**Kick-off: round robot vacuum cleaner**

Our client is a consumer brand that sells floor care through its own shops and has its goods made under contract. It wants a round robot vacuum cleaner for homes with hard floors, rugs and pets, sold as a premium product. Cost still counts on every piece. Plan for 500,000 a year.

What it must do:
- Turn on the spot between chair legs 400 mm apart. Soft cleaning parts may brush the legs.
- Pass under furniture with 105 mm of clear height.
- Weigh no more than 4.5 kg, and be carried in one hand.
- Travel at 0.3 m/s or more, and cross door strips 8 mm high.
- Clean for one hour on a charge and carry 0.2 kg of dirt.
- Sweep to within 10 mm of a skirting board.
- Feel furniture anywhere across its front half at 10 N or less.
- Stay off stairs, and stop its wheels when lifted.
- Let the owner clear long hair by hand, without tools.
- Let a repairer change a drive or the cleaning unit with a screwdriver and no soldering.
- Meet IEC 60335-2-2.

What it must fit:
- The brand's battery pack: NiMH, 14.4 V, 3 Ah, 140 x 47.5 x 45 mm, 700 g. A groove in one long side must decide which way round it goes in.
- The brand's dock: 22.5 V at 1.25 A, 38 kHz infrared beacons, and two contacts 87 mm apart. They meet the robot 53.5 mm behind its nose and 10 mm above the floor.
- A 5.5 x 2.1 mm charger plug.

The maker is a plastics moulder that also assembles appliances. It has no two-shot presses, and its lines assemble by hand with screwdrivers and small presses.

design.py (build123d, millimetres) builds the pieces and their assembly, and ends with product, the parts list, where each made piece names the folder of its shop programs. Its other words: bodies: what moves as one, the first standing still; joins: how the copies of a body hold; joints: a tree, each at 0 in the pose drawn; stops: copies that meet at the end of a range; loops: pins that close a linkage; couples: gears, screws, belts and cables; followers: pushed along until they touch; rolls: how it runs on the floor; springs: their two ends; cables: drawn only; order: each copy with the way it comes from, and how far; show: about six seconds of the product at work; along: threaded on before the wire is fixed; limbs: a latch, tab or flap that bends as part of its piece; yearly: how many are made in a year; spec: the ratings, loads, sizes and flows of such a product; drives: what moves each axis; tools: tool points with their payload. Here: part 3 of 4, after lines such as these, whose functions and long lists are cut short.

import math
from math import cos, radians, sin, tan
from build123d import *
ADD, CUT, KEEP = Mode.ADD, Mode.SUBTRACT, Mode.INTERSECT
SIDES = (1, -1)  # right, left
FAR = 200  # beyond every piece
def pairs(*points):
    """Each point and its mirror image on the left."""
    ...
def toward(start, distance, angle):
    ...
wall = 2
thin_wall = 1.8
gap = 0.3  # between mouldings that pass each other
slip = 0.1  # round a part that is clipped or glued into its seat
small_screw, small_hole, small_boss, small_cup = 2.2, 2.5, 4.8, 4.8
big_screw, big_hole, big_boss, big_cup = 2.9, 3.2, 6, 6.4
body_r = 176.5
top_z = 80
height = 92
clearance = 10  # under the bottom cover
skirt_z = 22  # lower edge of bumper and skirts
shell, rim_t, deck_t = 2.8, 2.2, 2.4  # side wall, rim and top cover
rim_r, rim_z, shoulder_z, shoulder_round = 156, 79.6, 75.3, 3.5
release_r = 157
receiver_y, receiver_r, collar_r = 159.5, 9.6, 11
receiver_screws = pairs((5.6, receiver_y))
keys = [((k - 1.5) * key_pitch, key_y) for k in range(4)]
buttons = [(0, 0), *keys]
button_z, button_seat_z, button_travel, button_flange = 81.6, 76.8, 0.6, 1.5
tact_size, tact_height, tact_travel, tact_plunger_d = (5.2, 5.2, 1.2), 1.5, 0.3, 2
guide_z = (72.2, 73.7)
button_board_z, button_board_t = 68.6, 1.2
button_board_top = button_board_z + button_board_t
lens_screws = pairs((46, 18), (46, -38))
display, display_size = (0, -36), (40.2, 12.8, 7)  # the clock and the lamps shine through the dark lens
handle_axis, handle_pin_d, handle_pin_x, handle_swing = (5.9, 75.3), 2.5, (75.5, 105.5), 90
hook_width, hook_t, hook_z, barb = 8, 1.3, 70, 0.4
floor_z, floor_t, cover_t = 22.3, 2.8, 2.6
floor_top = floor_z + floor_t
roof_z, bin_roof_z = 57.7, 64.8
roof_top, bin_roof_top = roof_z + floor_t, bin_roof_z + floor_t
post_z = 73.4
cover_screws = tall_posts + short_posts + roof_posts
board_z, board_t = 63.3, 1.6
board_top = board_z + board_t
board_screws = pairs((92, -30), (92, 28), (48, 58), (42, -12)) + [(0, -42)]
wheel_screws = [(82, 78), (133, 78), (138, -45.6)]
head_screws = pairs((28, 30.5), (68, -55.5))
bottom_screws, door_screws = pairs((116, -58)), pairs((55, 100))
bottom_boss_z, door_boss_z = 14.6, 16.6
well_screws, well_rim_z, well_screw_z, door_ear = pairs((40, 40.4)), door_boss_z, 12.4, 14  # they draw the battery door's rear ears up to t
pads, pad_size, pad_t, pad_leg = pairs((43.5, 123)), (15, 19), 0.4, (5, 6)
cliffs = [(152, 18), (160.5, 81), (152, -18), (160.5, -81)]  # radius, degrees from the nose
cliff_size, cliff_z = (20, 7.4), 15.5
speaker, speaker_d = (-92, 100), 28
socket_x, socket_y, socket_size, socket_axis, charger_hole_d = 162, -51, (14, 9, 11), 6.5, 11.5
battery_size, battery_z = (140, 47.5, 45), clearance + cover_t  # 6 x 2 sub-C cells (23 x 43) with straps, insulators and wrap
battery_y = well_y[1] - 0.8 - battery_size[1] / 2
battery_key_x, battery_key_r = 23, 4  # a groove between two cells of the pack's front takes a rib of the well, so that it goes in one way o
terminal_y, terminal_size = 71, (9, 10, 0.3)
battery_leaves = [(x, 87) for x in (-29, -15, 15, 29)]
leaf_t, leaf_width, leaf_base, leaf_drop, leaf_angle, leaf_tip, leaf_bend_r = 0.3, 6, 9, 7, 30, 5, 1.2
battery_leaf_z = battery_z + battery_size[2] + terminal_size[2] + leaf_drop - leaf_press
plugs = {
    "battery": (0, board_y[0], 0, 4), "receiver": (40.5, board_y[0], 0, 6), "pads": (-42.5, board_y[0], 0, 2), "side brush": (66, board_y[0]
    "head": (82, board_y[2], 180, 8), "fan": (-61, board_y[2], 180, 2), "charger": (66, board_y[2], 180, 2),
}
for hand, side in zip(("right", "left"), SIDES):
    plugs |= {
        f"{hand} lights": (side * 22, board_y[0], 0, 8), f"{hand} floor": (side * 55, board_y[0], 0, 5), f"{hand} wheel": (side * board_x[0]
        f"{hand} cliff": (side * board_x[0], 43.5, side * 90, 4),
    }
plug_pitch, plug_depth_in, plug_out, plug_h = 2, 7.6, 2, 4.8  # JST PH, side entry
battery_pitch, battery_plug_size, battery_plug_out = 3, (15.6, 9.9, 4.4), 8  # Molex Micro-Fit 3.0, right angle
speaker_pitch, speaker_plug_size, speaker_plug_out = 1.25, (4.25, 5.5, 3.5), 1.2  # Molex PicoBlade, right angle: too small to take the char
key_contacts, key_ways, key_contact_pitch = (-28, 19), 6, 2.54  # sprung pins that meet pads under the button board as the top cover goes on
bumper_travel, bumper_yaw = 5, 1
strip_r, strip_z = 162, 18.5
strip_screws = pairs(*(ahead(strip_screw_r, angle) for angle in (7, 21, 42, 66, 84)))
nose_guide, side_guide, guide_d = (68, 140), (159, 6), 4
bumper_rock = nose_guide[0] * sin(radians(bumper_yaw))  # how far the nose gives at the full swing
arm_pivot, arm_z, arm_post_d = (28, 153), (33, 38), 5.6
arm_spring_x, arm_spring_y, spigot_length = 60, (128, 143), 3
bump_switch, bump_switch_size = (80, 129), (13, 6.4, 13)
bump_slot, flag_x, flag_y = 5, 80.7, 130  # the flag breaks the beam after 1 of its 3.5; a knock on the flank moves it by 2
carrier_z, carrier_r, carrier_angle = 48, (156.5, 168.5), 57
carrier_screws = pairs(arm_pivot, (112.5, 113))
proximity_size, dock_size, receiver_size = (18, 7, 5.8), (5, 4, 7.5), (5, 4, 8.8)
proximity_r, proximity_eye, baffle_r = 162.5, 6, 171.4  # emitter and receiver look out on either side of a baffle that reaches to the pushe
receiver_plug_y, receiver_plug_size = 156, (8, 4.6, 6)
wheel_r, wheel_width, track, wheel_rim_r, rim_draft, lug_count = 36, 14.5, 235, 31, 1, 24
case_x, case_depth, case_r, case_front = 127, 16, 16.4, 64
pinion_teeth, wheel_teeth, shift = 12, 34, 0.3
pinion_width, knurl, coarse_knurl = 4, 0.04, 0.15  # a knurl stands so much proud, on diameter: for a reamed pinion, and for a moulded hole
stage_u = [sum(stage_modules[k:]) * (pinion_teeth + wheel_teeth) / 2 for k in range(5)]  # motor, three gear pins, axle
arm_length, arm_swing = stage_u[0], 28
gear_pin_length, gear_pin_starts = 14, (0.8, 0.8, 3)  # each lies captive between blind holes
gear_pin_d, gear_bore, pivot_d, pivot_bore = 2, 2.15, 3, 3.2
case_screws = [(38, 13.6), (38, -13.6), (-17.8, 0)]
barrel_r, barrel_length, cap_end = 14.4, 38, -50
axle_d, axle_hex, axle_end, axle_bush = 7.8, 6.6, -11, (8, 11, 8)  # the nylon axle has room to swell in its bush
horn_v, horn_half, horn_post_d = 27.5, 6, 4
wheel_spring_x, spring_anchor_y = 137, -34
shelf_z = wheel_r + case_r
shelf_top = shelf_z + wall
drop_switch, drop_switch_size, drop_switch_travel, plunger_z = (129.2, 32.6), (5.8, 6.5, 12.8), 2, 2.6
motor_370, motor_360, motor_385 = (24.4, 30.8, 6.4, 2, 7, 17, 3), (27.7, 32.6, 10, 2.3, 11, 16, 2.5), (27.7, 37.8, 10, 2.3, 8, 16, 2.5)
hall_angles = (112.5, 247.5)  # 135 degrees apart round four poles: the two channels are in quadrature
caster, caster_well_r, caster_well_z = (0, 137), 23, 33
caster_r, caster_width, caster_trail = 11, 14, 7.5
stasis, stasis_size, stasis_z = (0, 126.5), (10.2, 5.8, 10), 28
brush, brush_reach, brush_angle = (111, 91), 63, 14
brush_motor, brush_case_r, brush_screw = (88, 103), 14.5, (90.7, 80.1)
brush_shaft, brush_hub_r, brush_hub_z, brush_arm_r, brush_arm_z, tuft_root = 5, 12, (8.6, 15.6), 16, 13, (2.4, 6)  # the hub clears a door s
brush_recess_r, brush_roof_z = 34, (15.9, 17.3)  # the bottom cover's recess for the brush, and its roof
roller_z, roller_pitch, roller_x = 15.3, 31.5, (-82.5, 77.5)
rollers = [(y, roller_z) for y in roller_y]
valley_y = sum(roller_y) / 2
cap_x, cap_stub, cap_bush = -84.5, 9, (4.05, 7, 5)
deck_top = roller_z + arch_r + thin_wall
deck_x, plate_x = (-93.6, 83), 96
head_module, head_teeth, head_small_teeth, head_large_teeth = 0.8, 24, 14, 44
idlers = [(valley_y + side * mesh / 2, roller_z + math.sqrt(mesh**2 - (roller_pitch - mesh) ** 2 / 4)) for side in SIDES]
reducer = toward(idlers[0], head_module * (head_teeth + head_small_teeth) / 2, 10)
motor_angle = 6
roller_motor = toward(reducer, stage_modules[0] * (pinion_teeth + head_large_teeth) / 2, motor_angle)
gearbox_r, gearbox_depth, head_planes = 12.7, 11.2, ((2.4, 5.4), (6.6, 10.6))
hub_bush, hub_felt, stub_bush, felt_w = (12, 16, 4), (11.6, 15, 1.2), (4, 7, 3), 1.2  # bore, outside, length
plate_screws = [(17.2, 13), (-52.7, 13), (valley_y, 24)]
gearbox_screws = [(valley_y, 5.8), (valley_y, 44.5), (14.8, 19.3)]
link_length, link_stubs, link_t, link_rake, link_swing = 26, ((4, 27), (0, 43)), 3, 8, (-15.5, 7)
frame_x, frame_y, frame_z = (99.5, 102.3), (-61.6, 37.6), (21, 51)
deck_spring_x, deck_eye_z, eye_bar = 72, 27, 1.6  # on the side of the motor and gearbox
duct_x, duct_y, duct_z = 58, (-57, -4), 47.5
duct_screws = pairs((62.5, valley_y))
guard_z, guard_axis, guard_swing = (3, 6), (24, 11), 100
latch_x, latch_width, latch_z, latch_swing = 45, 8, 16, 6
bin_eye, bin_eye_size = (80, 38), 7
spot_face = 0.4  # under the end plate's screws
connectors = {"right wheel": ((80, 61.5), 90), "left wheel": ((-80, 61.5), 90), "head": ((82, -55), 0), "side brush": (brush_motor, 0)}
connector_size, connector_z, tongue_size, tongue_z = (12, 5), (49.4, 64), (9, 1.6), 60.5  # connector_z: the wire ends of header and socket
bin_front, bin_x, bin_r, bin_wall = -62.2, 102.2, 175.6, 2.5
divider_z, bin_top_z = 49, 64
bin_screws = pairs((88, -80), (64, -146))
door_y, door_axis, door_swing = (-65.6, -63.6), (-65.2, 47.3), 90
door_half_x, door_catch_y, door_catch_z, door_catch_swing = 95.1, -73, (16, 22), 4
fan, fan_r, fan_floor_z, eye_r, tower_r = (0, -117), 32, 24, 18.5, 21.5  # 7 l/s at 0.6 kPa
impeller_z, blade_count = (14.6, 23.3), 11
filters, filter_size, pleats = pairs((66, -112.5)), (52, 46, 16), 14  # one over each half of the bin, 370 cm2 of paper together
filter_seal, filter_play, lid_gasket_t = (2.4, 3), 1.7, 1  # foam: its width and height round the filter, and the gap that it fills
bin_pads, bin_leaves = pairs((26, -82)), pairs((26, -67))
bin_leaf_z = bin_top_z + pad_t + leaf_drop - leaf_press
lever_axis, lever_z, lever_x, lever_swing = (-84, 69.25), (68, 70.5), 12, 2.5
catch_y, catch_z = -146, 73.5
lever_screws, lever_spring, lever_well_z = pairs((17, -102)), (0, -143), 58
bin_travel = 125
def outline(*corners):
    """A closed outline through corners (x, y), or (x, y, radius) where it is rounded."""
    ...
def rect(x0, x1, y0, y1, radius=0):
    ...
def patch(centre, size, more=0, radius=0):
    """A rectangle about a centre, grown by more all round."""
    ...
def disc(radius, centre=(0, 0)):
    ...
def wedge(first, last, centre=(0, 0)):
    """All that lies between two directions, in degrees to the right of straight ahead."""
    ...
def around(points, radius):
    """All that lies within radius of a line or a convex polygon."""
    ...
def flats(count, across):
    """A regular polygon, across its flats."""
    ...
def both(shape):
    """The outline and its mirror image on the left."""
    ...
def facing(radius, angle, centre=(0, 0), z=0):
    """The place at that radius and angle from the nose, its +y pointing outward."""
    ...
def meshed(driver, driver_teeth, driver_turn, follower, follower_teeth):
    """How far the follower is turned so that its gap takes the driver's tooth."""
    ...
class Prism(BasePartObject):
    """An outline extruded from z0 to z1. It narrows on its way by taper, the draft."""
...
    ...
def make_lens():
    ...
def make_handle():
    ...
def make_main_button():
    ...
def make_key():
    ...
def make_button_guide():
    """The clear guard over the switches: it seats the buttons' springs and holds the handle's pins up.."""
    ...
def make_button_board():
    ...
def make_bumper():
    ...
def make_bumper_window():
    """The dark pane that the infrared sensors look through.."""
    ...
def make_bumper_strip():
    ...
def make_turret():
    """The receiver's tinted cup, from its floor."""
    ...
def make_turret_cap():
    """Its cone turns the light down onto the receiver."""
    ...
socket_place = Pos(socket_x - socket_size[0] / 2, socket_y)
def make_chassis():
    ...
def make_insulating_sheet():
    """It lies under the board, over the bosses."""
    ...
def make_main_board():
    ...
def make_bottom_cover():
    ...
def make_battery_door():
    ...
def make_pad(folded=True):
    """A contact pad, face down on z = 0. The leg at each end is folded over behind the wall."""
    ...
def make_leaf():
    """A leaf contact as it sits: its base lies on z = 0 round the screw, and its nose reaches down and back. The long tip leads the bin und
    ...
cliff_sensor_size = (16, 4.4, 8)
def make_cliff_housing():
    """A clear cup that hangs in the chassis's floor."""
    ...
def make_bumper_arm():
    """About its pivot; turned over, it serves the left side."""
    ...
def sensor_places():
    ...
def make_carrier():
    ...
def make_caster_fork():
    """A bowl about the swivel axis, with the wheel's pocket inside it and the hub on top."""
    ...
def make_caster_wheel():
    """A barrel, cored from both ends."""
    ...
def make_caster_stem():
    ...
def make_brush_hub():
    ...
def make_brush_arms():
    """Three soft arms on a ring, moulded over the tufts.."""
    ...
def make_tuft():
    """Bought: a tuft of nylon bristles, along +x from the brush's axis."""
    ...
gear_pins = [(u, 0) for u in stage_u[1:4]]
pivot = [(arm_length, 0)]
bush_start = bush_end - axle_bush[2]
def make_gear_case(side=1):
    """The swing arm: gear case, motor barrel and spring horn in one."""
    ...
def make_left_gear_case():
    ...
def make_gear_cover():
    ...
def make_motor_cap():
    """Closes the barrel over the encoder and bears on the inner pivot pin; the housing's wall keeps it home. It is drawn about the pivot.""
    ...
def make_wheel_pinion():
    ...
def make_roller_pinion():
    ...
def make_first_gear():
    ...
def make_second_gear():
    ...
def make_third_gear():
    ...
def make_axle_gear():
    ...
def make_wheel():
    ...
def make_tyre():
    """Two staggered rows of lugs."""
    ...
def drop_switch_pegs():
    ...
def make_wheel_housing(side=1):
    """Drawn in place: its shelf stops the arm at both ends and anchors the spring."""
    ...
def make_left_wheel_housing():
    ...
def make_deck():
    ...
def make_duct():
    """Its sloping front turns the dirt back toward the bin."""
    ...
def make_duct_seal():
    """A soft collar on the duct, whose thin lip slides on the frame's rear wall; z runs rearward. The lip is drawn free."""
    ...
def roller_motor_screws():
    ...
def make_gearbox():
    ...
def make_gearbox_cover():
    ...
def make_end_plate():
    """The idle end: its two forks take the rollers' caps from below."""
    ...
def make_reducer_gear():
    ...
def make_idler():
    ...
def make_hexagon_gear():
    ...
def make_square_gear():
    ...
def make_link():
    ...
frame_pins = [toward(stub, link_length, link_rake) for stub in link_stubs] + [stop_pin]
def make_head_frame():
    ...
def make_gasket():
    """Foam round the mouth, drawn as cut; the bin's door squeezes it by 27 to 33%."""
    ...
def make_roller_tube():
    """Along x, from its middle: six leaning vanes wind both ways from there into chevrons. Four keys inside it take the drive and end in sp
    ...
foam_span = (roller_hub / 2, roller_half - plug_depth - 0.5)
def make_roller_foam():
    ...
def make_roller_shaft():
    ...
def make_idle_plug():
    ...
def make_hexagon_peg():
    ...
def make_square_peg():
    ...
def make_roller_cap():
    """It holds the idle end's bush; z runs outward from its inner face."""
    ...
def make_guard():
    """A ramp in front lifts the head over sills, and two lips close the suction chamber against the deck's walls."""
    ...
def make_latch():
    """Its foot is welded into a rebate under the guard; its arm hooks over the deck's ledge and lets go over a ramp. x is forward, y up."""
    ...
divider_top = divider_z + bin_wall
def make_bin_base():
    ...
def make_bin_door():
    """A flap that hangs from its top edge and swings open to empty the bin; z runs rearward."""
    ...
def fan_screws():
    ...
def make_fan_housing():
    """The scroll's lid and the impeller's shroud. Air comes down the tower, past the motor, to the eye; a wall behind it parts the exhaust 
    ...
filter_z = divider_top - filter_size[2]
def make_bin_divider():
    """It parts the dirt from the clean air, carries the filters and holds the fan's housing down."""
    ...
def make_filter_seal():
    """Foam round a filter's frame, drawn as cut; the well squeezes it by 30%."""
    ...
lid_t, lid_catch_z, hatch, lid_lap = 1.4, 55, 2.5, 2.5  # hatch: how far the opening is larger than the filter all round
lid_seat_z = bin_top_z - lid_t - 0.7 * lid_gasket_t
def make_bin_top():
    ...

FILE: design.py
def make_filter_lid():
    x, under = filter_size[0] / 2 + hatch - slip, bin_top_z - lid_t
    with BuildPart() as lid:
        Plate(patch((0, 0), filter_size, hatch + lid_lap, 3), under, bin_top_z)
        Bore(24, under, bin_top_z, [(0, filter_size[1] / 2 + hatch + lid_lap + 11.2)])  # for a fingernail
        for side in SIDES:  # legs that hold the filter down
            Prism(patch((0, side * (filter_size[1] / 2 - 1)), (16, 1.3)), under, divider_top)
        with Locations(REARWARD):
            Plate(both(hook_profile(x, under, lid_catch_z, 30)), -hook_width / 2, hook_width / 2)
    return lid.part


def make_lid_gasket():
    """Foam under a filter's lid, drawn as cut; the lid squeezes it by 30%."""
    with BuildPart() as gasket:
        Plate(patch((0, 0), filter_size, hatch + lid_lap, 3) - patch((0, 0), filter_size, hatch, 1), 0, lid_gasket_t)
    return gasket.part


def make_release_lever():
    """The button in the rim, on a lever whose tooth catches behind the top cover's scoop."""
    low, high = lever_z
    slope = (rim_z - shoulder_z) / (side_r(shoulder_z) - rim_r)
    with BuildPart() as lever:
        Prism(release_notch(-0.5) & disc(body_r + 2), low, top_z)
        Turned((rim_r, low), (rim_r, rim_z), (side_r(shoulder_z), shoulder_z, shoulder_round), (side_r(low), low), mode=KEEP)
        with BuildPart(mode=CUT):
            Prism(release_notch(-2.5) & disc(side_r(low, shell)), low, top_z)
            Turned((rim_r, low), (rim_r, rim_z - rim_t), (body_r, rim_z - rim_t - slope * (body_r - rim_r)), (body_r, low), mode=KEEP)
        Plate(rect(-lever_x, lever_x, -release_r - 1.5, lever_axis[0] + 2.5), low, high)
        with Locations(across()):
            Round(pivot_d, -lever_x - 3.2, lever_x + 3.2, [lever_axis])
            tooth = outline((catch_y + 0.2, high), (catch_y + gap, catch_z + 1.8), (catch_y + 1.3, catch_z + 1.8), (catch_y + 10, high))
            for x in (-7, -1, 5):
                Plate(tooth, x, x + 2)
        Boss(4.4, low, low - 2.5, [lever_spring])
    return lever.part


def make_lever_cover():
    low, seat_z = lever_z[1] + 0.4, bin_top_z + 2.5
    with BuildPart() as cover:
        Plate(rect(-22, 22, -126, lever_axis[0] + 5, 3), low, low + thin_wall)
        Plate(rect(-lever_x, lever_x, -124, -122), lever_z[1], low)  # the lever's upper stop
        Boss(small_cup + 3.2, low, seat_z, lever_screws)
        Boss(small_cup, low + thin_wall, seat_z + thin_wall, lever_screws, mode=CUT)
        Bore(small_hole, seat_z, low, lever_screws)
    return cover.part


def make_impeller():
    """Backward-curved blades on a plate, all outside the eye and under the shroud. It is pressed on until the shaft bottoms."""
    (low, high), plate_t = impeller_z, 1.6
    sweep_r, shaft_end_z = 24, fan_floor_z + wall - motor_360[4]
    centre = toward((0, 0), 17, 0)
    blade = (disc(sweep_r + 0.65, centre) - disc(sweep_r - 0.65, centre)) & wedge(-40, 7.5, centre)
    with BuildPart() as impeller:
        Round(2 * fan_r, low, low + plate_t)
        with PolarLocations(0, blade_count):
            Prism(blade, low + plate_t, high)
        Boss(6.4, low + plate_t, high - 1.5)
        Round(6.4, low, low - 1)
        Bore(motor_360[3], shaft_end_z, high)
        LeadIn(motor_360[3], high - 1.5, low)
    return impeller.part


# ---- Bought parts


def pan_head(d, head_d, head_h):
    Turned((0, 0), (head_d / 2, 0), (head_d / 2, 0.58 * head_h), (0.33 * head_d, head_h), (0, head_h))
    with PolarLocations(0, 2, angular_range=180):
        Plate(patch((0, 0), (0.55 * head_d, 0.2 * d)), 0.45 * head_h, head_h, CUT)


def make_tapping_screw(d, length):
    with BuildPart() as screw:
        pan_head(d, 1.9 * d, 0.83 * d)
        Turned((0, 0), (d / 2, 0), (d / 2, 0.8 * d - length), (0.1 * d, -length), (0, -length))
    return screw.part


def make_machine_screw(d, length):
    """ISO 7045."""
    with BuildPart() as screw:
        pan_head(d, *{2.5: (5, 2.1), 3: (5.6, 2.4)}[d])
        Round(d, -length, 0)
    return screw.part


def make_pin(d, length, knurled=None):
    """An ISO 2338 pin, or one that is knurled between two heights."""
    with BuildPart() as pin:
        Round(d, 0, length)
        chamfer(pin.edges().filter_by(GeomType.CIRCLE), d / 10)
        if knurled:
            Round(d + coarse_knurl, *knurled)
    return pin.part


def make_sleeve(bore, outside, length):
    """A plain bush, or a coil spring at its fitted length."""
    with BuildPart() as sleeve:
        Round(outside, 0, length)
        Bore(bore, 0, length)
    return sleeve.part


def make_spring(name):
    wire, outside, _, _, fitted = springs[name]
    return make_sleeve(outside - 2 * wire, outside, fitted)


def motor_terminals(motor):
    return pairs((motor[0] / 2 - 4.5, 0))


def make_motor(motor):
    """A brushed motor's can, from its front face; the shaft points to +z."""
    can_d, length, boss_d, shaft_d, _, spacing, screw = motor
    with BuildPart() as can:
        Round(can_d, -length, 0)
        chamfer(can.edges().filter_by(GeomType.CIRCLE), 0.6)
        Round(boss_d, -length - 1.5, 1.6)
        for terminal in motor_terminals(motor):
            Plate(patch(terminal, (0.5, 2)), -length - 3, -length)
        Bore(shaft_d + 0.06, -length - 2, 2)
        Bore(screw, -4, 0, [(0, side * spacing / 2) for side in SIDES])
    return can.part


def make_rotor(motor, tail=1.5, proud=knurl):
    _, length, _, shaft_d, shaft_length, *_ = motor
    with BuildPart() as rotor:
        Round(shaft_d, -length - tail, shaft_length)
        Round(shaft_d + proud, 2.1, shaft_length - 0.5)
    return rotor.part


def make_encoder():
    """A two-channel Hall board, soldered to the motor's terminals."""
    end = -motor_370[1]
    with BuildPart() as encoder:
        Round(22, end - 2.2, end - 1)
        Bore(7, end - 3, end)
        for terminal in motor_terminals(motor_370):
            Plate(patch(terminal, (0.55, 2.05)), end - 3, end, CUT)
        for angle in hall_angles:
            Plate(Rot(Z=angle) * patch((8, 0), (1.6, 4)), end - 5.6, end - 2.2)
    return encoder.part


def header_top(z):
    """A header's flange, from z up, and its tongue."""
    Plate(patch((0, 0), connector_size, 1), z, roof_z - 1.1)
    Plate(patch((0, 0), tongue_size), roof_z - 1.1, tongue_z - 0.8)
    Prism(patch((0, 0), tongue_size), tongue_z - 0.8, tongue_z, 30)


def snap_in_body(face, back, tip):
    """A connector's body, from its flange through a wall to its tip, with a sprung ear at each end."""
    half = connector_size[0] / 2
    Plate(patch((0, 0), connector_size), face, tip)
    with Locations(REARWARD):
        Plate(both(outline((half, back), (half + slip + barb, back), (half, tip))), -1.5, 1.5)
    Plate(both(rect(half - 1.2, half - 0.6, -FAR, FAR)), face, tip - math.copysign(0.6, tip - face), CUT)


def make_module_header():
    with BuildPart() as header:
        snap_in_body(shelf_top, shelf_z, connector_z[0])
        header_top(shelf_top)
    return header.part


def make_module_socket():
    with BuildPart() as socket:
        snap_in_body(roof_z, roof_top, connector_z[1])
        Plate(patch((0, 0), connector_size, 1), roof_z - 0.8, roof_z)
        Plate(patch((0, 0), tongue_size, 0.01), roof_z - 0.8, tongue_z + 0.5, CUT)
        Prism(patch((0, 0), tongue_size, 0.7), roof_z - 0.8, roof_z, 45, CUT)
    return socket.part


def make_gearmotor():
    with BuildPart() as gearmotor:
        Plate(around([brush, brush_motor], brush_case_r), brush_roof_z[1] + gap, 33.6)
        Round(2 * brush_case_r - 3.5, 33.6, 54, [brush_motor])
        Round(2 * brush_hub_r - 2, brush_hub_z[1] + 0.6, 20, [brush])
        Plate(around([brush_screw, (95, 88)], 3.8), floor_z - wall, floor_z)
        Bore(big_hole, 0, floor_z, [brush_screw])
        Bore(7.3, 0, 24, [brush])
        with Locations(connector_place("side brush")):
            header_top(54)
    return gearmotor.part


def make_gearmotor_shaft():
    seat_z = brush_hub_z[1] - 3
    with BuildPart() as shaft:
        Round(7.2, brush_hub_z[1], 23.9)
        Plate(flats(4, brush_shaft), seat_z, brush_hub_z[1])
        Bore(3, seat_z, seat_z + 8)
    return shaft.part


def make_battery():
    length, width, tall = battery_size
    with BuildPart() as battery:
        Plate(patch((0, 0), (length, width), 0, 8), 0, tall)
        chamfer(battery.edges().filter_by(Plane.XY), 1)
        Bore(2 * battery_key_r, 0, tall, [(battery_key_x, width / 2)])
        for x, _ in battery_leaves:
            Plate(patch((x, terminal_y - battery_y), terminal_size), tall, tall + terminal_size[2])
    return battery.part


def make_filter():
    """Pleated paper in a frame, with a tab to pull it out by."""
    length, width, tall = filter_size
    zigzag = [(2 - width / 2 + k * (width - 4) / (2 * pleats), 0.5 + (k % 2) * (tall - 2)) for k in range(2 * pleats + 1)]
    with BuildPart() as cartridge:
        Plate(patch((0, 0), filter_size, 0, 0.5) - patch((0, 0), filter_size, -2.5), 0, tall)
        with Locations(across()):
            Plate(outline(*zigzag, *((y, z + 1.4) for y, z in reversed(zigzag))), 2 - length / 2, length / 2 - 2)
        Plate(patch((0, 0), (1.6, width - 2)), tall - 2, tall)
        Plate(patch((0, 0), (1.6, 18)), tall, tall + 9)
    return cartridge.part

def make_block(size, eyes=()):
    """A sensor's body, standing on z = 0, with lenses at (x, z) on its +y face."""
    with BuildPart() as sensor:
        Plate(patch((0, 0), size), 0, size[2])
        with Locations(REARWARD):
            for eye in eyes:
                Round(3, -size[1] / 2 - 1, 0, [eye])
    return sensor.part


def make_cliff_sensor():
    with BuildPart() as sensor:
        Plate(patch((0, 0), cliff_sensor_size), floor_top - 1, floor_top + 5)
        Round(3.4, cliff_z + 2, floor_top - 1, pairs((4.5, 0)))
    return sensor.part


def make_stasis_sensor():
    """It hangs by its flange in the roof of the caster's well."""
    with BuildPart() as sensor:
        Plate(patch(stasis, stasis_size), stasis_z + 1, stasis_z + stasis_size[2])
        Plate(patch(stasis, (stasis_size[0] + 3, stasis_size[1])), caster_well_z + floor_t, stasis_z + stasis_size[2])
        Round(3, stasis_z, stasis_z + 1, pairs((2.4, stasis[1])))
    return sensor.part


def make_bump_switch():
    with BuildPart() as switch:
        Plate(patch((0, 0), bump_switch_size), 0, bump_switch_size[2])
        Plate(patch((0, 0), (bump_slot, 10)), 5, bump_switch_size[2], CUT)
    return switch.part


def make_drop_switch():
    """A detector switch standing on its two posts; its plunger looks along +y."""
    with BuildPart() as switch:
        Plate(patch((0, 0), drop_switch_size), 0, drop_switch_size[2])
        Round(1.6, -wall + 0.1, 0, [(x - drop_switch[0], y - drop_switch[1]) for x, y in drop_switch_pegs()])
        with Locations(REARWARD):
            Bore(1.7, -drop_switch_size[1], drop_switch_travel, [(0, plunger_z)])
    return switch.part


def make_plunger():
    with BuildPart() as plunger:
        with Locations(REARWARD):
            Round(1.6, -drop_switch_size[1] / 2 - drop_switch_travel - gap, 0, [(0, plunger_z)])
    return plunger.part


def make_tact_switch():
    with BuildPart() as switch:
        Plate(patch((0, 0), tact_size), 0, tact_size[2])
        Bore(tact_plunger_d + 0.1, tact_travel, tact_height)
    return switch.part


def make_tact_plunger():
    with BuildPart() as plunger:
        Round(tact_plunger_d, 2 * tact_travel, tact_height)
    return plunger.part


def make_socket():
    """For a 5.5 x 2.1 plug, which goes in along -x."""
    with BuildPart() as socket:
        Plate(patch((0, 0), socket_size), 0, socket_size[2])
        with Locations(across()):
            Plate(disc(3, (0, socket_axis)) - disc(1, (0, socket_axis)), -2, socket_size[0] / 2, CUT)
    return socket.part


def make_speaker():
    with BuildPart() as unit:
        Turned((0, 2), (speaker_d / 2 - 2, 0), (speaker_d / 2, 0), (speaker_d / 2, 3), (7, 4.5), (7, 7), (0, 7))
    return unit.part


def make_plug(ways):
    """A JST PH side-entry header with its plug in it; its mouth lies on y = 0."""
    half = ways * plug_pitch / 2
    with BuildPart() as plug:
        Plate(rect(-half - 1, half + 1, -plug_depth_in, 0), 0, plug_h)
        Plate(rect(-half - 0.8, half + 0.8, 0, plug_out), 0.4, plug_h - 0.2)
        Plate(rect(0.8 - half, half - 0.8, -4, 0), plug_h - 0.6, plug_h, CUT)  # keyway
    return plug.part


def make_key_contacts():
    """A strip of spring-loaded pins at their working height, 0.8 under the free one."""
    pins = [((k - (key_ways - 1) / 2) * key_contact_pitch, 0) for k in range(key_ways)]
    with BuildPart() as strip:
        Plate(patch((0, 0), (key_ways * key_contact_pitch, key_contact_pitch)), 0, 2.2)
        Peg(1.1, 2.2, button_board_z - board_top, pins)
    return strip.part


def make_receiver_plug():
    """A top-entry header with the receiver's plug in it."""
    with BuildPart() as plug:
        Plate(patch((0, 0), receiver_plug_size), 0, receiver_plug_size[2])
        Plate(patch((0, 0), receiver_plug_size, -0.7), receiver_plug_size[2], receiver_plug_size[2] + plug_out)
    return plug.part


def make_battery_plug():
    """A Molex Micro-Fit right-angle header with its latched plug."""
    width, depth, tall = battery_plug_size
    with BuildPart() as plug:
        Plate(rect(-width / 2, width / 2, -depth, 0), 0, tall)
        Plate(rect(1.4 - width / 2, width / 2 - 1.4, 0, battery_plug_out), 0.2, tall)
        Plate(rect(-2, 2, -4, battery_plug_out - 2), tall, tall + 1.6)
    return plug.part


def make_speaker_plug():
    """A Molex PicoBlade right-angle header with its plug in it; its mouth lies on y = 0."""
    width, depth, tall = speaker_plug_size
    with BuildPart() as plug:
        Plate(rect(-width / 2, width / 2, -depth, 0), 0, tall)
        Plate(rect(0.4 - width / 2, width / 2 - 0.4, 0, speaker_plug_out), 0.3, tall - 0.3)
    return plug.part


def make_piezo():
    with BuildPart() as piezo:
        Round(20, 0, 0.5)
    return piezo.part


# Wire, outside diameter, active coils, free length, fitted length; the lengths of springs that pull are taken between the bars that they hook round
springs = {
    "Wheel spring": (0.9, 7.5, 43, 50, arm_length - spring_anchor_y - horn_post_d),  # 19 N: 10 at the tyre, and 6 at the full drop
    "Deck spring": (0.4, 5, 18, 14, frame_z[1] - wall - deck_eye_z),
    "Bumper spring": (0.5, 5.5, 8, 20, arm_spring_y[1] - arm_spring_y[0]),
    "Release spring": (0.5, 6.2, 6, 14, lever_z[0] - lever_well_z),
    "Button spring": (0.25, 4.4, 3, 5.5, button_seat_z - guide_z[1]),
}


# ---- Places


def axle(side):
    """The gear case's inner face at the wheel's axle, z outward."""
    return Pos(Z=wheel_r) * across(side, side * case_x)


def from_above(points, z):
    return [Pos(x, y, z) for x, y in points]


def from_below(points, z):
    return [Pos(x, y, z) * OVER for x, y in points]


def on_axles(points, w, turn=Location()):
    """Places in both wheel modules, the right one's first."""
    return [axle(side) * Pos(u, v, w) * turn for side in SIDES for u, v in points]


def on_gearbox(points, w):
    return [across(1, deck_x[1]) * Pos(y, z, w) for y, z in points]


def between(start, end):
    """The place at start whose z points to end."""
    return Plane(start, z_dir=Vector(end) - Vector(start)).location


wheel_turns = [0]  # of the motor's pinion and of each gear after it
for stage in range(4):
    wheel_turns.append(meshed((stage_u[stage], 0), pinion_teeth, wheel_turns[-1], (stage_u[stage + 1], 0), wheel_teeth))
reducer_turn = meshed(roller_motor, pinion_teeth, 0, reducer, head_large_teeth)
idler_turns = [meshed(reducer, head_small_teeth, reducer_turn, idlers[0], head_teeth)]
idler_turns.append(meshed(idlers[0], head_teeth, idler_turns[0], idlers[1], head_teeth))
roller_turns = [meshed(idler, head_teeth, turn, roller, head_teeth) for idler, turn, roller in zip(idlers, idler_turns, rollers)]


def train(stage):
    """Where that gear of both wheel modules stands."""
    return on_axles([(stage_u[stage], 0)], 0, Rot(Z=wheel_turns[stage]))


def on_roller(k, x):
    return across(1, x) * Pos(*rollers[k]) * Rot(Z=roller_turns[k])


roller_middle = sum(roller_x) / 2
# The vanes lean, and their outer ends lead, the way each roller turns: up through the gap between the two
tube_places = [Pos(roller_middle, *roller) * Rot(X=turn) * Rot(Z=flip) for roller, turn, flip in zip(rollers, roller_turns, (180, 0))]
roller_motor_place = on_gearbox([roller_motor], 0)[0] * Rot(Z=motor_angle)
fan_place = Pos(*fan, fan_floor_z + wall) * OVER
brush_place = Pos(*brush) * Rot(Z=brush_angle)
spring_ends = {
    "Wheel spring": [((side * wheel_spring_x, spring_anchor_y + horn_post_d / 2, wheel_r + horn_v), (side * wheel_spring_x, arm_length - horn_post_d / 2, wheel_r + horn_v)) for side in SIDES],
    "Deck spring": [((deck_spring_x, valley_y, frame_z[1] - wall), (deck_spring_x, valley_y, deck_eye_z))],
    "Bumper spring": [[(side * arm_spring_x, y, sum(arm_z) / 2) for y in arm_spring_y] for side in SIDES],
    "Release spring": [((*lever_spring, lever_well_z), (*lever_spring, lever_z[0]))],
    "Button spring": [((*at, guide_z[1]), (*at, button_seat_z)) for at in buttons],
}


def plug_place(name):
    x, y, angle, _ = plugs[name]
    return facing(0, angle, (x, y), board_top)


def plugs_of(ways):
    return [name for name, plug in plugs.items() if plug[3] == ways and name not in ("battery", "speaker")]


def copies(shape, places):
    return [place * shape for place in places]


def coils(name):
    return copies(make_spring(name), [between(*ends) for ends in spring_ends[name]])


if __name__ == "__main__":
    small, medium, large, long = (make_tapping_screw(*size) for size in ((small_screw, 6.5), (small_screw, 9.5), (big_screw, 9.5), (big_screw, 13)))
    motor_screw = make_machine_screw(2.5, 5)
    motor_holes = lambda motor, at=(0, 0): [(at[0], at[1] + side * motor[5] / 2) for side in SIDES]
    outer_w, knurled_end = case_depth + thin_wall, (0.4, 2.4)
    assembly = Compound(children=[
        Location() * make_chassis(),  # Chassis-1
        Location() * make_top_cover(),  # Top cover-1
        *copies(large, from_above(cover_screws, post_z + wall)),  # Cover screw
        Location() * make_faceplate(),  # Faceplate-1
        Location() * make_trim_ring(),  # Trim ring-1
        Location() * make_lens(),  # Lens-1
        Location() * make_handle(),  # Handle-1
        *copies(make_pin(handle_pin_d, handle_pin_x[1] - handle_pin_x[0], (10, 26)), [Pos(0, *handle_axis) * across(side, side * handle_pin_x[0]) for side in SIDES]),  # Handle pin
        Pos(Z=button_seat_z) * make_main_button(),  # Main button-1
        *copies(make_key(), from_above(keys, button_seat_z)),  # Key
        *coils("Button spring"),  # Button spring
        Location() * make_button_guide(),  # Button guide-1
        Pos(Z=button_board_z) * make_button_board(),  # Button board-1
        *copies(make_tact_switch(), from_above(buttons, button_board_top)),  # Tact switch
        *copies(make_tact_plunger(), from_above(buttons, button_board_top)),  # Tact plunger
        *copies(small, from_below(lens_screws, button_board_z)),  # Lens screw
        Pos(Z=board_z) * make_main_board(),  # Main board-1
        *copies(small, from_above(board_screws, board_top)),  # Board screw
        Pos(Z=roof_top) * make_insulating_sheet(),  # Insulating sheet-1
        plug_place("battery") * make_battery_plug(),  # Battery plug-1
        plug_place("speaker") * make_speaker_plug(),  # Speaker plug-1
        *copies(make_plug(2), map(plug_place, plugs_of(2))),  # Two-way plug
        *copies(make_plug(4), map(plug_place, plugs_of(4))),  # Four-way plug
        *copies(make_plug(5), map(plug_place, plugs_of(5))),  # Five-way plug
        *copies(make_plug(6), map(plug_place, plugs_of(6))),  # Six-way plug
        *copies(make_plug(8), map(plug_place, plugs_of(8))),  # Eight-way plug
        Pos(*key_contacts, board_top) * make_key_contacts(),  # Key contacts-1
        Pos(*display, button_board_top) * make_block(display_size),  # Display-1
        Pos(0, battery_y, battery_z) * make_battery(),  # Battery-1
        *copies(make_leaf(), from_above(battery_leaves, battery_leaf_z) + from_above(bin_leaves, bin_leaf_z)),  # Leaf contact
        *copies(small, from_above(battery_leaves, battery_leaf_z + leaf_t) + from_above(bin_leaves, bin_leaf_z + leaf_t)),  # Contact screw
        *copies(make_pad(), from_above(pads, clearance) + from_below(bin_pads, bin_top_z + pad_t)),  # Contact pad
        Pos(Z=floor_top) * socket_place * make_socket(),  # Charging socket-1
        *copies(make_module_socket(), map(connector_place, connectors)),  # Module socket
        *copies(make_module_header(), map(connector_place, ("right wheel", "left wheel", "head"))),  # Module header
        Pos(*speaker, floor_top) * make_speaker(),  # Speaker-1
        *copies(make_cliff_housing(), [facing(*place) for place in cliffs]),  # Cliff housing
        *copies(make_cliff_sensor(), [facing(*place) for place in cliffs]),  # Cliff sensor
        Location() * make_bottom_cover(),  # Bottom cover-1
        *copies(large, from_below(bottom_screws, bottom_boss_z - thin_wall)),  # Bottom screw
        *copies(medium, from_below(well_screws, well_screw_z)),  # Well screw
        Location() * make_battery_door(),  # Battery door-1
        *copies(long, from_below(door_screws, bottom_boss_z - thin_wall)),  # Door screw
        # Bumper and its sensors
        Location() * make_bumper(),  # Bumper-1
        Location() * make_bumper_window(),  # Bumper window-1
        Location() * make_bumper_strip(),  # Bumper strip-1
        *copies(small, from_below(strip_screws, strip_z + thin_wall)),  # Strip screw
        Pos(0, receiver_y, top_z - 1) * make_turret(),  # Turret-1
        Pos(0, receiver_y, height - 2) * make_turret_cap(),  # Turret cap-1
        Pos(0, receiver_y, top_z - 1) * make_block(receiver_size),  # Receiver-1
        *copies(small, from_below(receiver_screws, rim_z - rim_t - 0.4)),  # Turret screw
        *copies(make_bumper_arm(), [Pos(side * arm_pivot[0], arm_pivot[1], sum(arm_z) / 2) * Rot(Y=90 - 90 * side) for side in SIDES]),  # Bumper arm
        *coils("Bumper spring"),  # Bumper spring
        *copies(make_bump_switch(), from_above(pairs(bump_switch), floor_top)),  # Bump switch
        Location() * make_carrier(),  # Sensor carrier-1
        *copies(small, from_above(carrier_screws, carrier_z + wall)),  # Carrier screw
        *copies(make_block(proximity_size, pairs((proximity_eye, 4))), [Pos(Z=carrier_z + wall) * place for place, _ in sensor_places()[:6]]),  # Proximity sensor
        *copies(make_block(dock_size, [(0, 5)]), [Pos(Z=carrier_z + wall) * place for place, _ in sensor_places()[6:]]),  # Dock receiver
        Pos(0, receiver_plug_y, carrier_z + wall) * make_receiver_plug(),  # Receiver plug-1
        # Drive wheel modules
        Location() * make_wheel_housing(),  # Right wheel housing-1
        Location() * make_left_wheel_housing(),  # Left wheel housing-1
        *copies(large, from_below([(side * x, y) for side in SIDES for x, y in wheel_screws] + [brush_screw], floor_z - wall)),  # Module screw
        axle(1) * make_gear_case(),  # Right gear case-1
        axle(-1) * make_left_gear_case(),  # Left gear case-1
        *copies(make_gear_cover(), map(axle, SIDES)),  # Gear cover
        *copies(medium, on_axles(case_screws, outer_w)),  # Case screw
        *copies(make_motor(motor_370), on_axles(pivot, 0)),  # Wheel motor
        *copies(make_rotor(motor_370, 6), on_axles(pivot, 0)),  # Wheel rotor
        *copies(make_machine_screw(motor_370[6], 4), on_axles(motor_holes(motor_370, pivot[0]), wall)),  # Wheel motor screw
        *copies(motor_screw, on_gearbox(roller_motor_screws(), wall) + from_below(fan_screws(), fan_floor_z)),  # Motor screw
        *copies(make_encoder(), on_axles(pivot, 0)),  # Encoder
        *copies(make_sleeve(motor_370[3] - 0.02, 12, 2.5), on_axles(pivot, -motor_370[1] - 5.6)),  # Encoder magnet
        *copies(make_motor_cap(), on_axles(pivot, 0)),  # Motor cap
        *copies(make_wheel_pinion(), on_axles(pivot, wall + 0.1)),  # Wheel pinion
        *copies(make_first_gear(), train(1)),  # First gear
        *copies(make_second_gear(), train(2)),  # Second gear
        *copies(make_third_gear(), train(3)),  # Third gear
        *copies(make_axle_gear(), train(4)),  # Axle gear
        *copies(make_pin(gear_pin_d, gear_pin_length), [axle(side) * Pos(u, v, w) for side in SIDES for (u, v), w in zip(gear_pins, gear_pin_starts)]),  # Gear pin
        *copies(make_sleeve(*axle_bush), on_axles([(0, 0)], bush_start)),  # Axle bush
        *copies(make_wheel(), train(4)),  # Wheel
        *copies(make_tyre(), train(4)),  # Tyre
        *copies(large, on_axles([(0, 0)], axle_end - wall, OVER)),  # Hub screw
        *copies(make_pin(pivot_d, 8, knurled_end), [axle(side) * Pos(arm_length, 0, w) * turn for side in SIDES for w, turn in ((22, OVER), (cap_end - 2.8, Location()))]),  # Pivot pin
        *coils("Wheel spring"),  # Wheel spring
        *copies(make_drop_switch(), [Pos(side * drop_switch[0], drop_switch[1], shelf_top) for side in SIDES]),  # Drop switch
        *copies(make_plunger(), [Pos(side * drop_switch[0], drop_switch[1], shelf_top) for side in SIDES]),  # Drop plunger
        # Caster and side brush
        Pos(*caster) * make_caster_fork(),  # Caster fork-1
        Pos(*caster) * make_caster_stem(),  # Caster stem-1
        Location() * make_stasis_sensor(),  # Stasis sensor-1
        Pos(0, caster[1] - caster_trail, caster_r) * across() * make_caster_wheel(),  # Caster wheel-1
        Pos(0, caster[1] - caster_trail, caster_r) * across(-1, 10) * make_pin(pivot_d, 20, knurled_end),  # Caster axle-1
        Location() * make_gearmotor(),  # Brush gearmotor-1
        brush_place * make_gearmotor_shaft(),  # Brush shaft-1
        brush_place * make_brush_hub(),  # Brush hub-1
        brush_place * make_brush_arms(),  # Brush arms-1
        *copies(make_tuft(), [brush_place * Rot(Z=120 * k) for k in range(3)]),  # Tuft
        Pos(*brush, brush_hub_z[0] + 2.4) * OVER * make_machine_screw(3, 8),  # Brush screw-1
        # Cleaning head
        Location() * make_head_frame(),  # Head frame-1
        *copies(large, from_below(head_screws, frame_z[1] - wall)),  # Head screw
        Pos(Y=frame_y[0]) * REARWARD * make_gasket(),  # Mouth gasket-1
        *copies(make_block((bin_eye_size, 13, bin_eye_size)), from_above(pairs((bin_eye[0], frame_y[0] - 4)), bin_eye[1] - bin_eye_size / 2)),  # Bin sensor
        *copies(make_link(), [across(1, x) * Pos(*stub) * Rot(Z=link_rake) for x in (plate_x + 0.2, -plate_x - 0.2 - link_t) for stub in link_stubs]),  # Link
        *copies(make_pin(pivot_d, 6, knurled_end), [Pos(0, y, z) * across(-side, side * (plate_x + 6.2)) for side in SIDES for y, z in frame_pins]),  # Frame pin
        *coils("Deck spring"),  # Deck spring
        Location() * make_deck(),  # Deck-1
        Location() * make_duct(),  # Duct-1
        *copies(small, from_above(duct_screws, deck_top + thin_wall)),  # Duct screw
        REARWARD * make_duct_seal(),  # Duct seal-1
        Pos(0, -32, duct_z) * make_piezo(),  # Dirt sensor-1
        across(1, deck_x[0]) * make_end_plate(),  # End plate-1
        across(1, deck_x[1]) * make_gearbox(),  # Gearbox-1
        *copies(small, on_gearbox(plate_screws, wall) + [across(1, spot_face - plate_x) * Pos(y, z) * OVER for y, z in plate_screws]),  # Plate screw
        across(1, deck_x[1]) * make_gearbox_cover(),  # Gearbox cover-1
        *copies(small, on_gearbox(gearbox_screws, plate_x - deck_x[1])),  # Gearbox screw
        roller_motor_place * make_motor(motor_385),  # Roller motor-1
        roller_motor_place * make_rotor(motor_385),  # Roller rotor-1
        on_gearbox([roller_motor], wall + 0.1)[0] * make_roller_pinion(),  # Roller pinion-1
        on_gearbox([reducer], 0)[0] * Rot(Z=reducer_turn) * make_reducer_gear(),  # Reducer gear-1
        *copies(make_idler(), [place * Rot(Z=turn) for place, turn in zip(on_gearbox(idlers, 0), idler_turns)]),  # Idler
        *copies(make_pin(gear_pin_d, 12, (0.3, 1.8)), on_gearbox([*idlers, reducer], 0.4)),  # Idler pin
        on_roller(0, deck_x[1]) * make_hexagon_gear(),  # Hexagon gear-1
        *copies(make_sleeve(*hub_bush), on_gearbox(rollers, felt_w + hub_felt[2])),  # Hub bush
        *copies(make_sleeve(*hub_felt), on_gearbox(rollers, felt_w)),  # Hub felt
        *copies(make_sleeve(*stub_bush), on_gearbox(rollers, head_planes[1][1] + 0.15)),  # Stub bush
        on_roller(1, deck_x[1]) * make_square_gear(),  # Square gear-1
        tube_places[0] * (tube := make_roller_tube()),  # Front roller tube-1
        tube_places[1] * tube,  # Rear roller tube-1
        *copies(make_roller_foam(), [Pos(0, *roller) * across(side, roller_middle + side * foam_span[0]) for roller in rollers for side in SIDES]),  # Roller foam
        *copies(make_roller_shaft(), [on_roller(k, 0) for k in range(2)]),  # Roller shaft
        on_roller(0, roller_x[1]) * make_hexagon_peg(),  # Hexagon peg-1
        on_roller(1, roller_x[1]) * make_square_peg(),  # Square peg-1
        *copies(make_idle_plug(), [on_roller(k, roller_x[0]) * OVER for k in range(2)]),  # Idle plug
        *copies(make_roller_cap(), [Pos(0, *roller) * across(-1, cap_x) for roller in rollers]),  # Roller cap
        *copies(make_sleeve(*cap_bush), [Pos(0, *roller) * across(-1, cap_x) for roller in rollers]),  # Roller bush
        Location() * make_guard(),  # Guard-1
        *copies(make_pin(gear_pin_d, 8, (0.3, 2)), [Pos(0, *guard_axis) * across(-side, x) for side, x in zip(SIDES, (deck_x[1] + wall, -plate_x))]),  # Guard pin
        *copies(make_latch(), [across(1, side * latch_x) for side in SIDES]),  # Latch
        # Bin
        Location() * make_bin_base(),  # Bin base-1
        REARWARD * make_bin_door(),  # Bin door-1
        Location() * make_bin_divider(),  # Bin divider-1
        Location() * make_bin_top(),  # Bin top-1
        *copies(long, from_below(bin_screws, divider_z - bin_wall)),  # Bin screw
        *copies(make_filter(), from_above(filters, filter_z)),  # Filter
        *copies(make_filter_seal(), from_above(filters, divider_top - 1.5 - filter_seal[1])),  # Filter seal
        *copies(make_filter_lid(), from_above(filters, 0)),  # Filter lid
        *copies(make_lid_gasket(), from_above(filters, lid_seat_z)),  # Lid gasket
        Location() * make_fan_housing(),  # Fan housing-1
        fan_place * make_motor(motor_360),  # Fan motor-1
        fan_place * make_rotor(motor_360, proud=coarse_knurl),  # Fan rotor-1
        Pos(*fan) * make_impeller(),  # Impeller-1
        Location() * make_release_lever(),  # Release lever-1
        *coils("Release spring"),  # Release spring
        Location() * make_lever_cover(),  # Lever cover-1
        *copies(small, from_above(lever_screws, bin_top_z + 2.5 + thin_wall)),  # Lever screw
    ])


# ---- Product


def each(name, *numbers):
    return [f"{name}-{k}" for k in numbers]


def first(name, count, start=1):
    return each(name, *range(start, start + count))


def made(name, material, finish, folder=None, **more):
    return {name: {"folder": folder or name.lower().replace(" ", "_"), "material": material, "finish": finish, **more}}


def bought(name, what, finish=None, material=None, grams=None, **more):
    return {name: {key: value for key, value in {"bought": what, "finish": finish, "material": material, "grams": grams, **more}.items() if value is not None}}


def motor_unit(name, what, motor, grams):
    """Can and rotor of one bought motor, with the two tapped holes in its face."""
    holes = [{"male": False, "d": motor[6], "pitch": {2.5: 0.45, 3: 0.5}[motor[6]], "from": [0, side * motor[5] / 2, 0], "to": [0, side * motor[5] / 2, -4]} for side in SIDES]
    return bought(f"{name} motor", what, "zinc steel", "steel", grams - 2, threads=holes) | bought(f"{name} rotor", what, "steel", "steel", 1.3)


def hinge(name, on, at, axis=(1, 0, 0), **more):
    return {"name": name, "type": "hinge", "on": on, "moves": name, "at": list(at), "axis": list(axis), **more}


def slide(name, on, at, axis, travel, **more):
    return {"name": name, "type": "slide", "on": on, "moves": name, "at": list(at), "axis": list(axis), "range": [0, travel], **more}


def geared(follower, driver, follower_teeth, driver_teeth, *between):
    return {"follows": follower, "drive": driver, "ratio": -driver_teeth / follower_teeth, "between": list(between)}


def put(names, way=None, travel=None, **more):
    return {"put": [names] if isinstance(names, str) else names, **({"from": list(way), "travel": travel} if way else {}), **more}


def group(name, *steps):
    return {"group": name, "steps": list(steps)}


UP, DOWN, FRONT, BACK, RIGHT, LEFT = (0, 0, 1), (0, 0, -1), (0, 1, 0), (0, -1, 0), (1, 0, 0), (-1, 0, 0)
GREY, BLACK, INNER, YELLOW, RED, WHITE = "#3d3d3e plastic", "#0c0c0d plastic", "#1d1d1f plastic", "#e6b422 plastic", "#5a1f2b plastic", "#ebe8e0 plastic"
POM = "acetal (POM)"
HANDS = (("right", 1, 1), ("left", -1, 2))  # name, side, number of its copies
button_names = ["main button", "dock key", "clock key", "schedule key", "spot key"]
button_copies = ["Main button-1", *first("Key", 4)]
link_names = ["right front link", "right rear link", "left front link", "left rear link"]
link_places = [(side * (plate_x + link_t / 2), y, z) for side in SIDES for y, z in link_stubs]
brush_unit = "geared DC motor 14.4 V 2 W, 400 rpm, with an offset 5 mm square output and a blind-mate header"
tact_unit = "tactile switch 5.2 x 5.2 x 1.5, 1.6 N, 12 V 50 mA"
drop_unit = "long-stroke detector switch 12.8 x 6.5 x 5.8 with two locating posts, 2 mm stroke, makes at 0.5, 30 V 0.1 A"
connector_unit = "blind-mate panel connector 12 x 5, snap-in, 8 ways, 2 A:"

pieces = (
    made("Chassis", "ABS", INNER) | made("Top cover", "ABS", GREY) | made("Faceplate", "ABS", "#191918 plastic") | made("Trim ring", "ABS", "#b4b4b4 paint")
    | made("Lens", "PC", BLACK) | made("Handle", "PC-ABS", "#141415 plastic") | made("Main button", "PC", "#9a9a9a paint") | made("Key", "PC", BLACK)
    | made("Button guide", "PC", "clear") | made("Button board", "FR4", "green plastic") | made("Main board", "FR4", "green plastic") | made("Insulating sheet", "PET", WHITE)
    | made("Leaf contact", "phosphor bronze", "nickel", flexible=True) | made("Contact pad", "brass C260", "nickel", set=True) | made("Cliff housing", "PC", "clear")
    | made("Bottom cover", "ABS", "#2b2c2f plastic") | made("Battery door", "ABS", "#2b2c2f plastic")
    | made("Bumper", "ABS", GREY) | made("Bumper window", "PC", BLACK) | made("Bumper strip", "ABS", GREY) | made("Turret", "PC", "#26242b plastic") | made("Turret cap", "PC", "#38363d plastic")
    | made("Bumper arm", POM, WHITE) | made("Sensor carrier", "ABS", BLACK)
    | made("Right wheel housing", "ABS", "#55585c plastic") | made("Left wheel housing", "ABS", "#55585c plastic") | made("Right gear case", "PC-ABS", INNER) | made("Left gear case", "PC-ABS", INNER)
    | made("Gear cover", "PC-ABS", INNER) | made("Motor cap", POM, INNER) | made("Wheel pinion", "brass C360", "brass") | made("First gear", POM, WHITE) | made("Second gear", "PA6", WHITE)
    | made("Third gear", POM, WHITE) | made("Axle gear", "PA6", WHITE) | made("Wheel", "ABS", INNER) | made("Tyre", "rubber NR", "#3a3b3d rubber")
    | made("Caster fork", "PA6", BLACK) | made("Caster wheel", "PA6", WHITE) | made("Caster stem", "bolt steel 23MnB4", "zinc steel")
    | made("Brush hub", "PA6", YELLOW) | made("Brush arms", "TPU", "#e8dfc0 rubber")
    | made("Head frame", "ABS", "#55585c plastic") | made("Mouth gasket", "foam", "#2a2a2a rubber") | made("Link", POM, INNER) | made("Deck", "PC-ABS", INNER) | made("Duct", "ABS", INNER)
    | made("Duct seal", "silicone", "#4a4a4a rubber") | made("End plate", "PC-ABS", INNER) | made("Gearbox", "PC-ABS", INNER) | made("Gearbox cover", "PC-ABS", INNER)
    | made("Roller pinion", "brass C360", "brass") | made("Reducer gear", POM, WHITE) | made("Idler", "PA6", WHITE) | made("Hexagon gear", POM, WHITE) | made("Square gear", POM, WHITE)
    | made("Front roller tube", "TPU", "#9aa5ad rubber", "roller_tube") | made("Rear roller tube", "TPU", "#55595c rubber", "roller_tube") | made("Roller foam", "foam", "#d9d9d9 rubber")
    | made("Roller shaft", "stainless steel 304", "stainless steel") | made("Hexagon peg", POM, "#9aa5ad plastic") | made("Square peg", POM, "#55595c plastic") | made("Idle plug", POM, YELLOW) | made("Roller cap", POM, YELLOW)
    | made("Guard", "PC", RED) | made("Latch", "PC", YELLOW)
    | made("Bin base", "PC", RED) | made("Bin door", "PC", RED) | made("Bin divider", "ABS", INNER) | made("Bin top", "ABS", GREY) | made("Filter lid", "ABS", YELLOW)
    | made("Filter seal", "foam", "#2a2a2a rubber") | made("Lid gasket", "foam", "#2a2a2a rubber") | made("Fan housing", "ABS", INNER) | made("Impeller", "PA6-GF30", INNER) | made("Release lever", "PC-ABS", GREY) | made("Lever cover", "ABS", INNER)
    | motor_unit("Wheel", "brushed DC motor RK-370, 14.4 V 6 W, 8600 rpm idle, 8 mN m rated at 6600 rpm, 35 mN m stall, knurled shaft", motor_370, 55)
    | motor_unit("Roller", "brushed DC motor RS-385, 14.4 V 11 W, 7500 rpm idle, 12 mN m rated at 6000 rpm, 60 mN m stall, knurled shaft", motor_385, 75)
    | motor_unit("Fan", "brushed DC motor RS-360, 14.4 V 12 W, 17000 rpm idle, 6 mN m rated at 14000 rpm, 35 mN m stall, knurled shaft", motor_360, 60)
    | bought("Brush gearmotor", brush_unit, "#55585c plastic", "ABS", 58)
    | bought("Brush shaft", brush_unit, WHITE, POM, 2, threads=[{"male": False, "d": 3, "pitch": 0.5, "from": [0, 0, brush_hub_z[1] - 3], "to": [0, 0, brush_hub_z[1] + 5]}])
    | bought("Battery", "NiMH battery pack 14.4 V 3000 mAh, 12 sub-C cells, keyed, with thermistor and resettable fuse", "#d9b21f plastic", "ABS", 700)
    | bought("Charging socket", "DC power socket 5.5 x 2.1, 24 V 2 A", BLACK, "PBT", 2) | bought("Speaker", "speaker 28 mm, 32 ohm 0.5 W", "steel", "steel", 7)
    | bought("Cliff sensor", "infrared reflective sensor, emitter and phototransistor, 3.3 V", BLACK, "PC", 1) | bought("Proximity sensor", "infrared emitter (940 nm, 10 degrees, 100 mA pulsed) and phototransistor in separate tubes 12 apart, range 20 to 120 mm", BLACK, "PC", 1.2)
    | bought("Stasis sensor", "infrared reflective sensor with a flange, range 2 to 15 mm, 3.3 V", BLACK, "PC", 1)

    | bought("Receiver", "infrared receiver 38 kHz, top view, 3.3 V", BLACK, "epoxy", 0.5) | bought("Dock receiver", "infrared receiver 38 kHz, side view, 3.3 V", BLACK, "epoxy", 0.5)
    | bought("Bump switch", "slotted optical switch, 5 mm slot, 3.3 V", BLACK, "PC", 1.5) | bought("Bin sensor", "infrared light barrier head, side view, 3.3 V", BLACK, "PC", 1)
    | bought("Dirt sensor", "piezo disc 20 mm", "brass", "brass", 1) | bought("Drop switch", drop_unit, BLACK, "PBT", 0.6) | bought("Drop plunger", drop_unit, "red plastic", POM, 0.1)
    | bought("Tact switch", tact_unit, "steel", "PA6", 0.1) | bought("Tact plunger", tact_unit, "brass", "brass", 0.02)
    | bought("Encoder", "Hall encoder board for a 370 motor, two channels, 3.3 V", "green plastic", "FR4", 2) | bought("Encoder magnet", "plastic-bonded ferrite ring magnet 12 x 2.5, four poles", "#333333 plastic", "ferrite", 1.4)
    | bought("Battery plug", "Molex Micro-Fit 3.0 right-angle header and plug, 4 ways, 8.5 A", BLACK, "PA6", 1.8) | bought("Key contacts", "spring-loaded pin connector, 6 ways at 2.54, 4.5 high, 1.4 stroke, 2 A", "brass", "brass", 0.5)
    | bought("Display", "LED display LTC-4627JG, four digits 10 mm, green", BLACK, "epoxy", 4) | bought("Receiver plug", "JST PH top-entry wire-to-wire socket and plug, 3 ways, 2 A", WHITE, "PA6", 0.5)
    | bought("Two-way plug", "JST PH side-entry header and plug, 2 ways, 2 A", WHITE, "PA6", 0.3) | bought("Four-way plug", "JST PH side-entry header and plug, 4 ways, 2 A", WHITE, "PA6", 0.6)
    | bought("Five-way plug", "JST PH side-entry header and plug, 5 ways, 2 A", WHITE, "PA6", 0.7) | bought("Eight-way plug", "JST PH side-entry header and plug, 8 ways, 2 A", WHITE, "PA6", 1.1)
    | bought("Six-way plug", "JST PH side-entry header and plug, 6 ways, 2 A", WHITE, "PA6", 0.8) | bought("Speaker plug", "Molex PicoBlade 1.25 right-angle header and plug, 2 ways, 1 A", WHITE, "PA6", 0.1)
    | bought("Module socket", f"{connector_unit} socket", BLACK, "PA6", 0.7) | bought("Module header", f"{connector_unit} header", BLACK, "PA6", 0.7)
    | bought("Pivot pin", "knurled steel pin 3 x 8", "steel", "steel", 0.44) | bought("Frame pin", "knurled steel pin 3 x 6", "steel", "steel", 0.33) | bought("Caster axle", "knurled steel pin 3 x 20", "steel", "steel", 1.1)
    | bought("Handle pin", "knurled steel pin 2.5 x 30", "steel", "steel", 1.2) | bought("Idler pin", "knurled steel pin 2 x 12", "steel", "steel", 0.3) | bought("Guard pin", "knurled steel pin 2 x 8", "steel", "steel", 0.2)
    | bought("Axle bush", "sintered bronze bush 8 x 11 x 8", "bronze", "sintered bronze", 2.5) | bought("Roller bush", "sintered bronze bush 4 x 7 x 5", "bronze", "sintered bronze", 0.9)
    | bought("Hub bush", "sintered bronze bush 12 x 16 x 4", "bronze", "sintered bronze", 2.3) | bought("Stub bush", "sintered bronze bush 4 x 7 x 3", "bronze", "sintered bronze", 0.5)
    | bought("Hub felt", "felt washer 11.6 x 15 x 1.2", "#d9d4c7 rubber", "felt", 0.05)
    | bought("Filter", "pleated high-efficiency filter cartridge 52 x 46 x 16 with a pull tab", WHITE, "paper", 13) | bought("Tuft", "nylon bristle tuft", "#dcdcdc plastic", "PA6", 0.3)
)
for name in springs:
    pieces |= made(name, "stainless steel 304" if name == "Button spring" else "spring steel", "steel")
for what, names in {
    "TAPPING 2.2x6.5": ("Lens screw", "Board screw", "Contact screw", "Strip screw", "Turret screw", "Carrier screw", "Duct screw", "Plate screw", "Gearbox screw", "Lever screw"),
    "TAPPING 2.2x9.5": ("Case screw", "Well screw"), "TAPPING 2.9x9.5": ("Cover screw", "Bottom screw", "Module screw", "Hub screw", "Head screw"), "TAPPING 2.9x13": ("Door screw", "Bin screw"),
    "ISO7045 M2.5x5": ("Motor screw",), "ISO7045 M3x4": ("Wheel motor screw",), "ISO7045 M3x8": ("Brush screw",),  # these come with a locking patch on the thread
    "ISO2338 2x14": ("Gear pin",),
}.items():
    for name in names:
        pieces |= bought(name, what)

bodies = {
    "chassis": ["Chassis-1"],
    "bumper": ["Bumper-1", "Bumper window-1", "Bumper strip-1", *first("Strip screw", 10), "Turret-1", "Turret cap-1", "Receiver-1", *first("Turret screw", 2)],
    "handle": ["Handle-1", *first("Handle pin", 2)],
    **{name: [copy] for name, copy in zip(button_names, button_copies)},
    "caster swivel": ["Caster fork-1", "Caster axle-1"],
    "caster wheel": ["Caster wheel-1"],
    "side brush": ["Brush shaft-1", "Brush hub-1", "Brush arms-1", *first("Tuft", 3), "Brush screw-1"],
    **{name: [f"Link-{k}"] for k, name in enumerate(link_names, 1)},
    "deck": ["Deck-1", "Duct-1", *first("Duct screw", 2), "Duct seal-1", "Dirt sensor-1", "End plate-1", "Gearbox-1", *first("Plate screw", 6), "Gearbox cover-1", *first("Gearbox screw", 3), "Roller motor-1", *each("Motor screw", 1, 2),
             *first("Idler pin", 3), *first("Roller cap", 2), *first("Roller bush", 2), *first("Hub bush", 2), *first("Hub felt", 2), *first("Stub bush", 2), *first("Guard pin", 2)],
    "guard": ["Guard-1", *first("Latch", 2)],
    "front roller": ["Hexagon gear-1", "Hexagon peg-1", "Front roller tube-1", *each("Roller foam", 1, 2), "Roller shaft-1", "Idle plug-1"],
    "rear roller": ["Square gear-1", "Square peg-1", "Rear roller tube-1", *each("Roller foam", 3, 4), "Roller shaft-2", "Idle plug-2"],
    "front idler": ["Idler-1"], "rear idler": ["Idler-2"], "reducer gear": ["Reducer gear-1"], "roller rotor": ["Roller rotor-1", "Roller pinion-1"],
    "bin": ["Bin base-1", "Bin divider-1", "Bin top-1", *first("Bin screw", 4), *(copy for name in ("Filter", "Filter seal", "Filter lid", "Lid gasket") for copy in first(name, 2)), "Fan housing-1", "Fan motor-1", *each("Motor screw", 3, 4), "Lever cover-1", *first("Lever screw", 2), *each("Contact pad", 3, 4), "Release spring-1"],
    "bin door": ["Bin door-1"], "bin release": ["Release lever-1"], "fan": ["Fan rotor-1", "Impeller-1"],
}
joints = [
    # It goes straight back from a knock on the nose, and swings about the nose from a knock on one side
    {"name": "bumper", "type": "turn-slide", "on": "chassis", "moves": "bumper", "at": [0, nose_guide[1], skirt_z], "axis": list(BACK), "about": list(UP),
     "range": {"slide": [0, bumper_travel], "turn": [-bumper_yaw, bumper_yaw]}, "after": {"bumper.slide": bumper_rock}},
    hinge("handle", "chassis", (0, *handle_axis), range=[0, handle_swing], holds_by="hand"),
    *(slide(name, "chassis", (*at, top_z), DOWN, button_travel) for name, at in zip(button_names, buttons)),
    hinge("caster swivel", "chassis", (*caster, caster_well_z), UP),
    hinge("caster wheel", "caster swivel", (0, caster[1] - caster_trail, caster_r)),
    hinge("side brush", "chassis", (*brush, clearance), UP),
    *(hinge(name, "chassis", (x, *toward((y, z), link_length, link_rake)), **({"range": list(link_swing), "lifted": True} if name == link_names[0] else {})) for name, (x, y, z) in zip(link_names, link_places)),
    hinge("deck", link_names[0], link_places[0]),
    *(hinge(name, "deck", (deck_x[1], *at)) for name, at in zip(("front roller", "rear roller", "front idler", "rear idler", "reducer gear", "roller rotor"), (*rollers, *idlers, reducer, roller_motor))),
    hinge("guard", "deck", (0, *guard_axis), range=[0, guard_swing], lifted=True, holds_by=["Latch-1", "Deck-1"], after={f"{hand} latch": latch_swing for hand, _, _ in HANDS}),
    slide("bin", "chassis", (0, fan[1], floor_top), BACK, bin_travel, comes_out=True, after={"bin release": lever_swing}),
    hinge("bin release", "bin", (0, *lever_axis), range=[0, lever_swing]),
    hinge("bin door", "bin", (0, *door_axis), range=[0, door_swing], holds_by=["Bin door-1", "Bin base-1"], after={"bin release": lever_swing, "bin": bin_travel, **{f"{hand} door catch": door_catch_swing for hand, _, _ in HANDS}}),
    hinge("fan", "bin", (*fan, fan_floor_z), UP),
]
couples = [
    geared("front idler", "front roller", head_teeth, head_teeth, "Idler-1", "Hexagon gear-1"),
    geared("rear idler", "front idler", head_teeth, head_teeth, "Idler-2", "Idler-1"),
    geared("rear roller", "rear idler", head_teeth, head_teeth, "Square gear-1", "Idler-2"),
    geared("reducer gear", "front idler", head_small_teeth, head_teeth, "Reducer gear-1", "Idler-1"),
    geared("roller rotor", "reducer gear", pinion_teeth, head_large_teeth, "Roller pinion-1", "Reducer gear-1"),
]
drives = [  # torques after the gears' losses, peaks at the bridges' limits; the geared drives' speeds are those without load
    {"joint": "front roller", "by": ["Roller motor-1", "Roller rotor-1"], "rated": 0.06, "peak": 0.12, "speed": 7100},
    {"joint": "side brush", "by": ["Brush gearmotor-1", "Brush shaft-1"], "rated": 0.03, "peak": 0.06, "speed": 2400},
    {"joint": "fan", "by": ["Fan motor-1", "Fan rotor-1"], "rated": 0.006, "peak": 0.014, "speed": 84000},
]
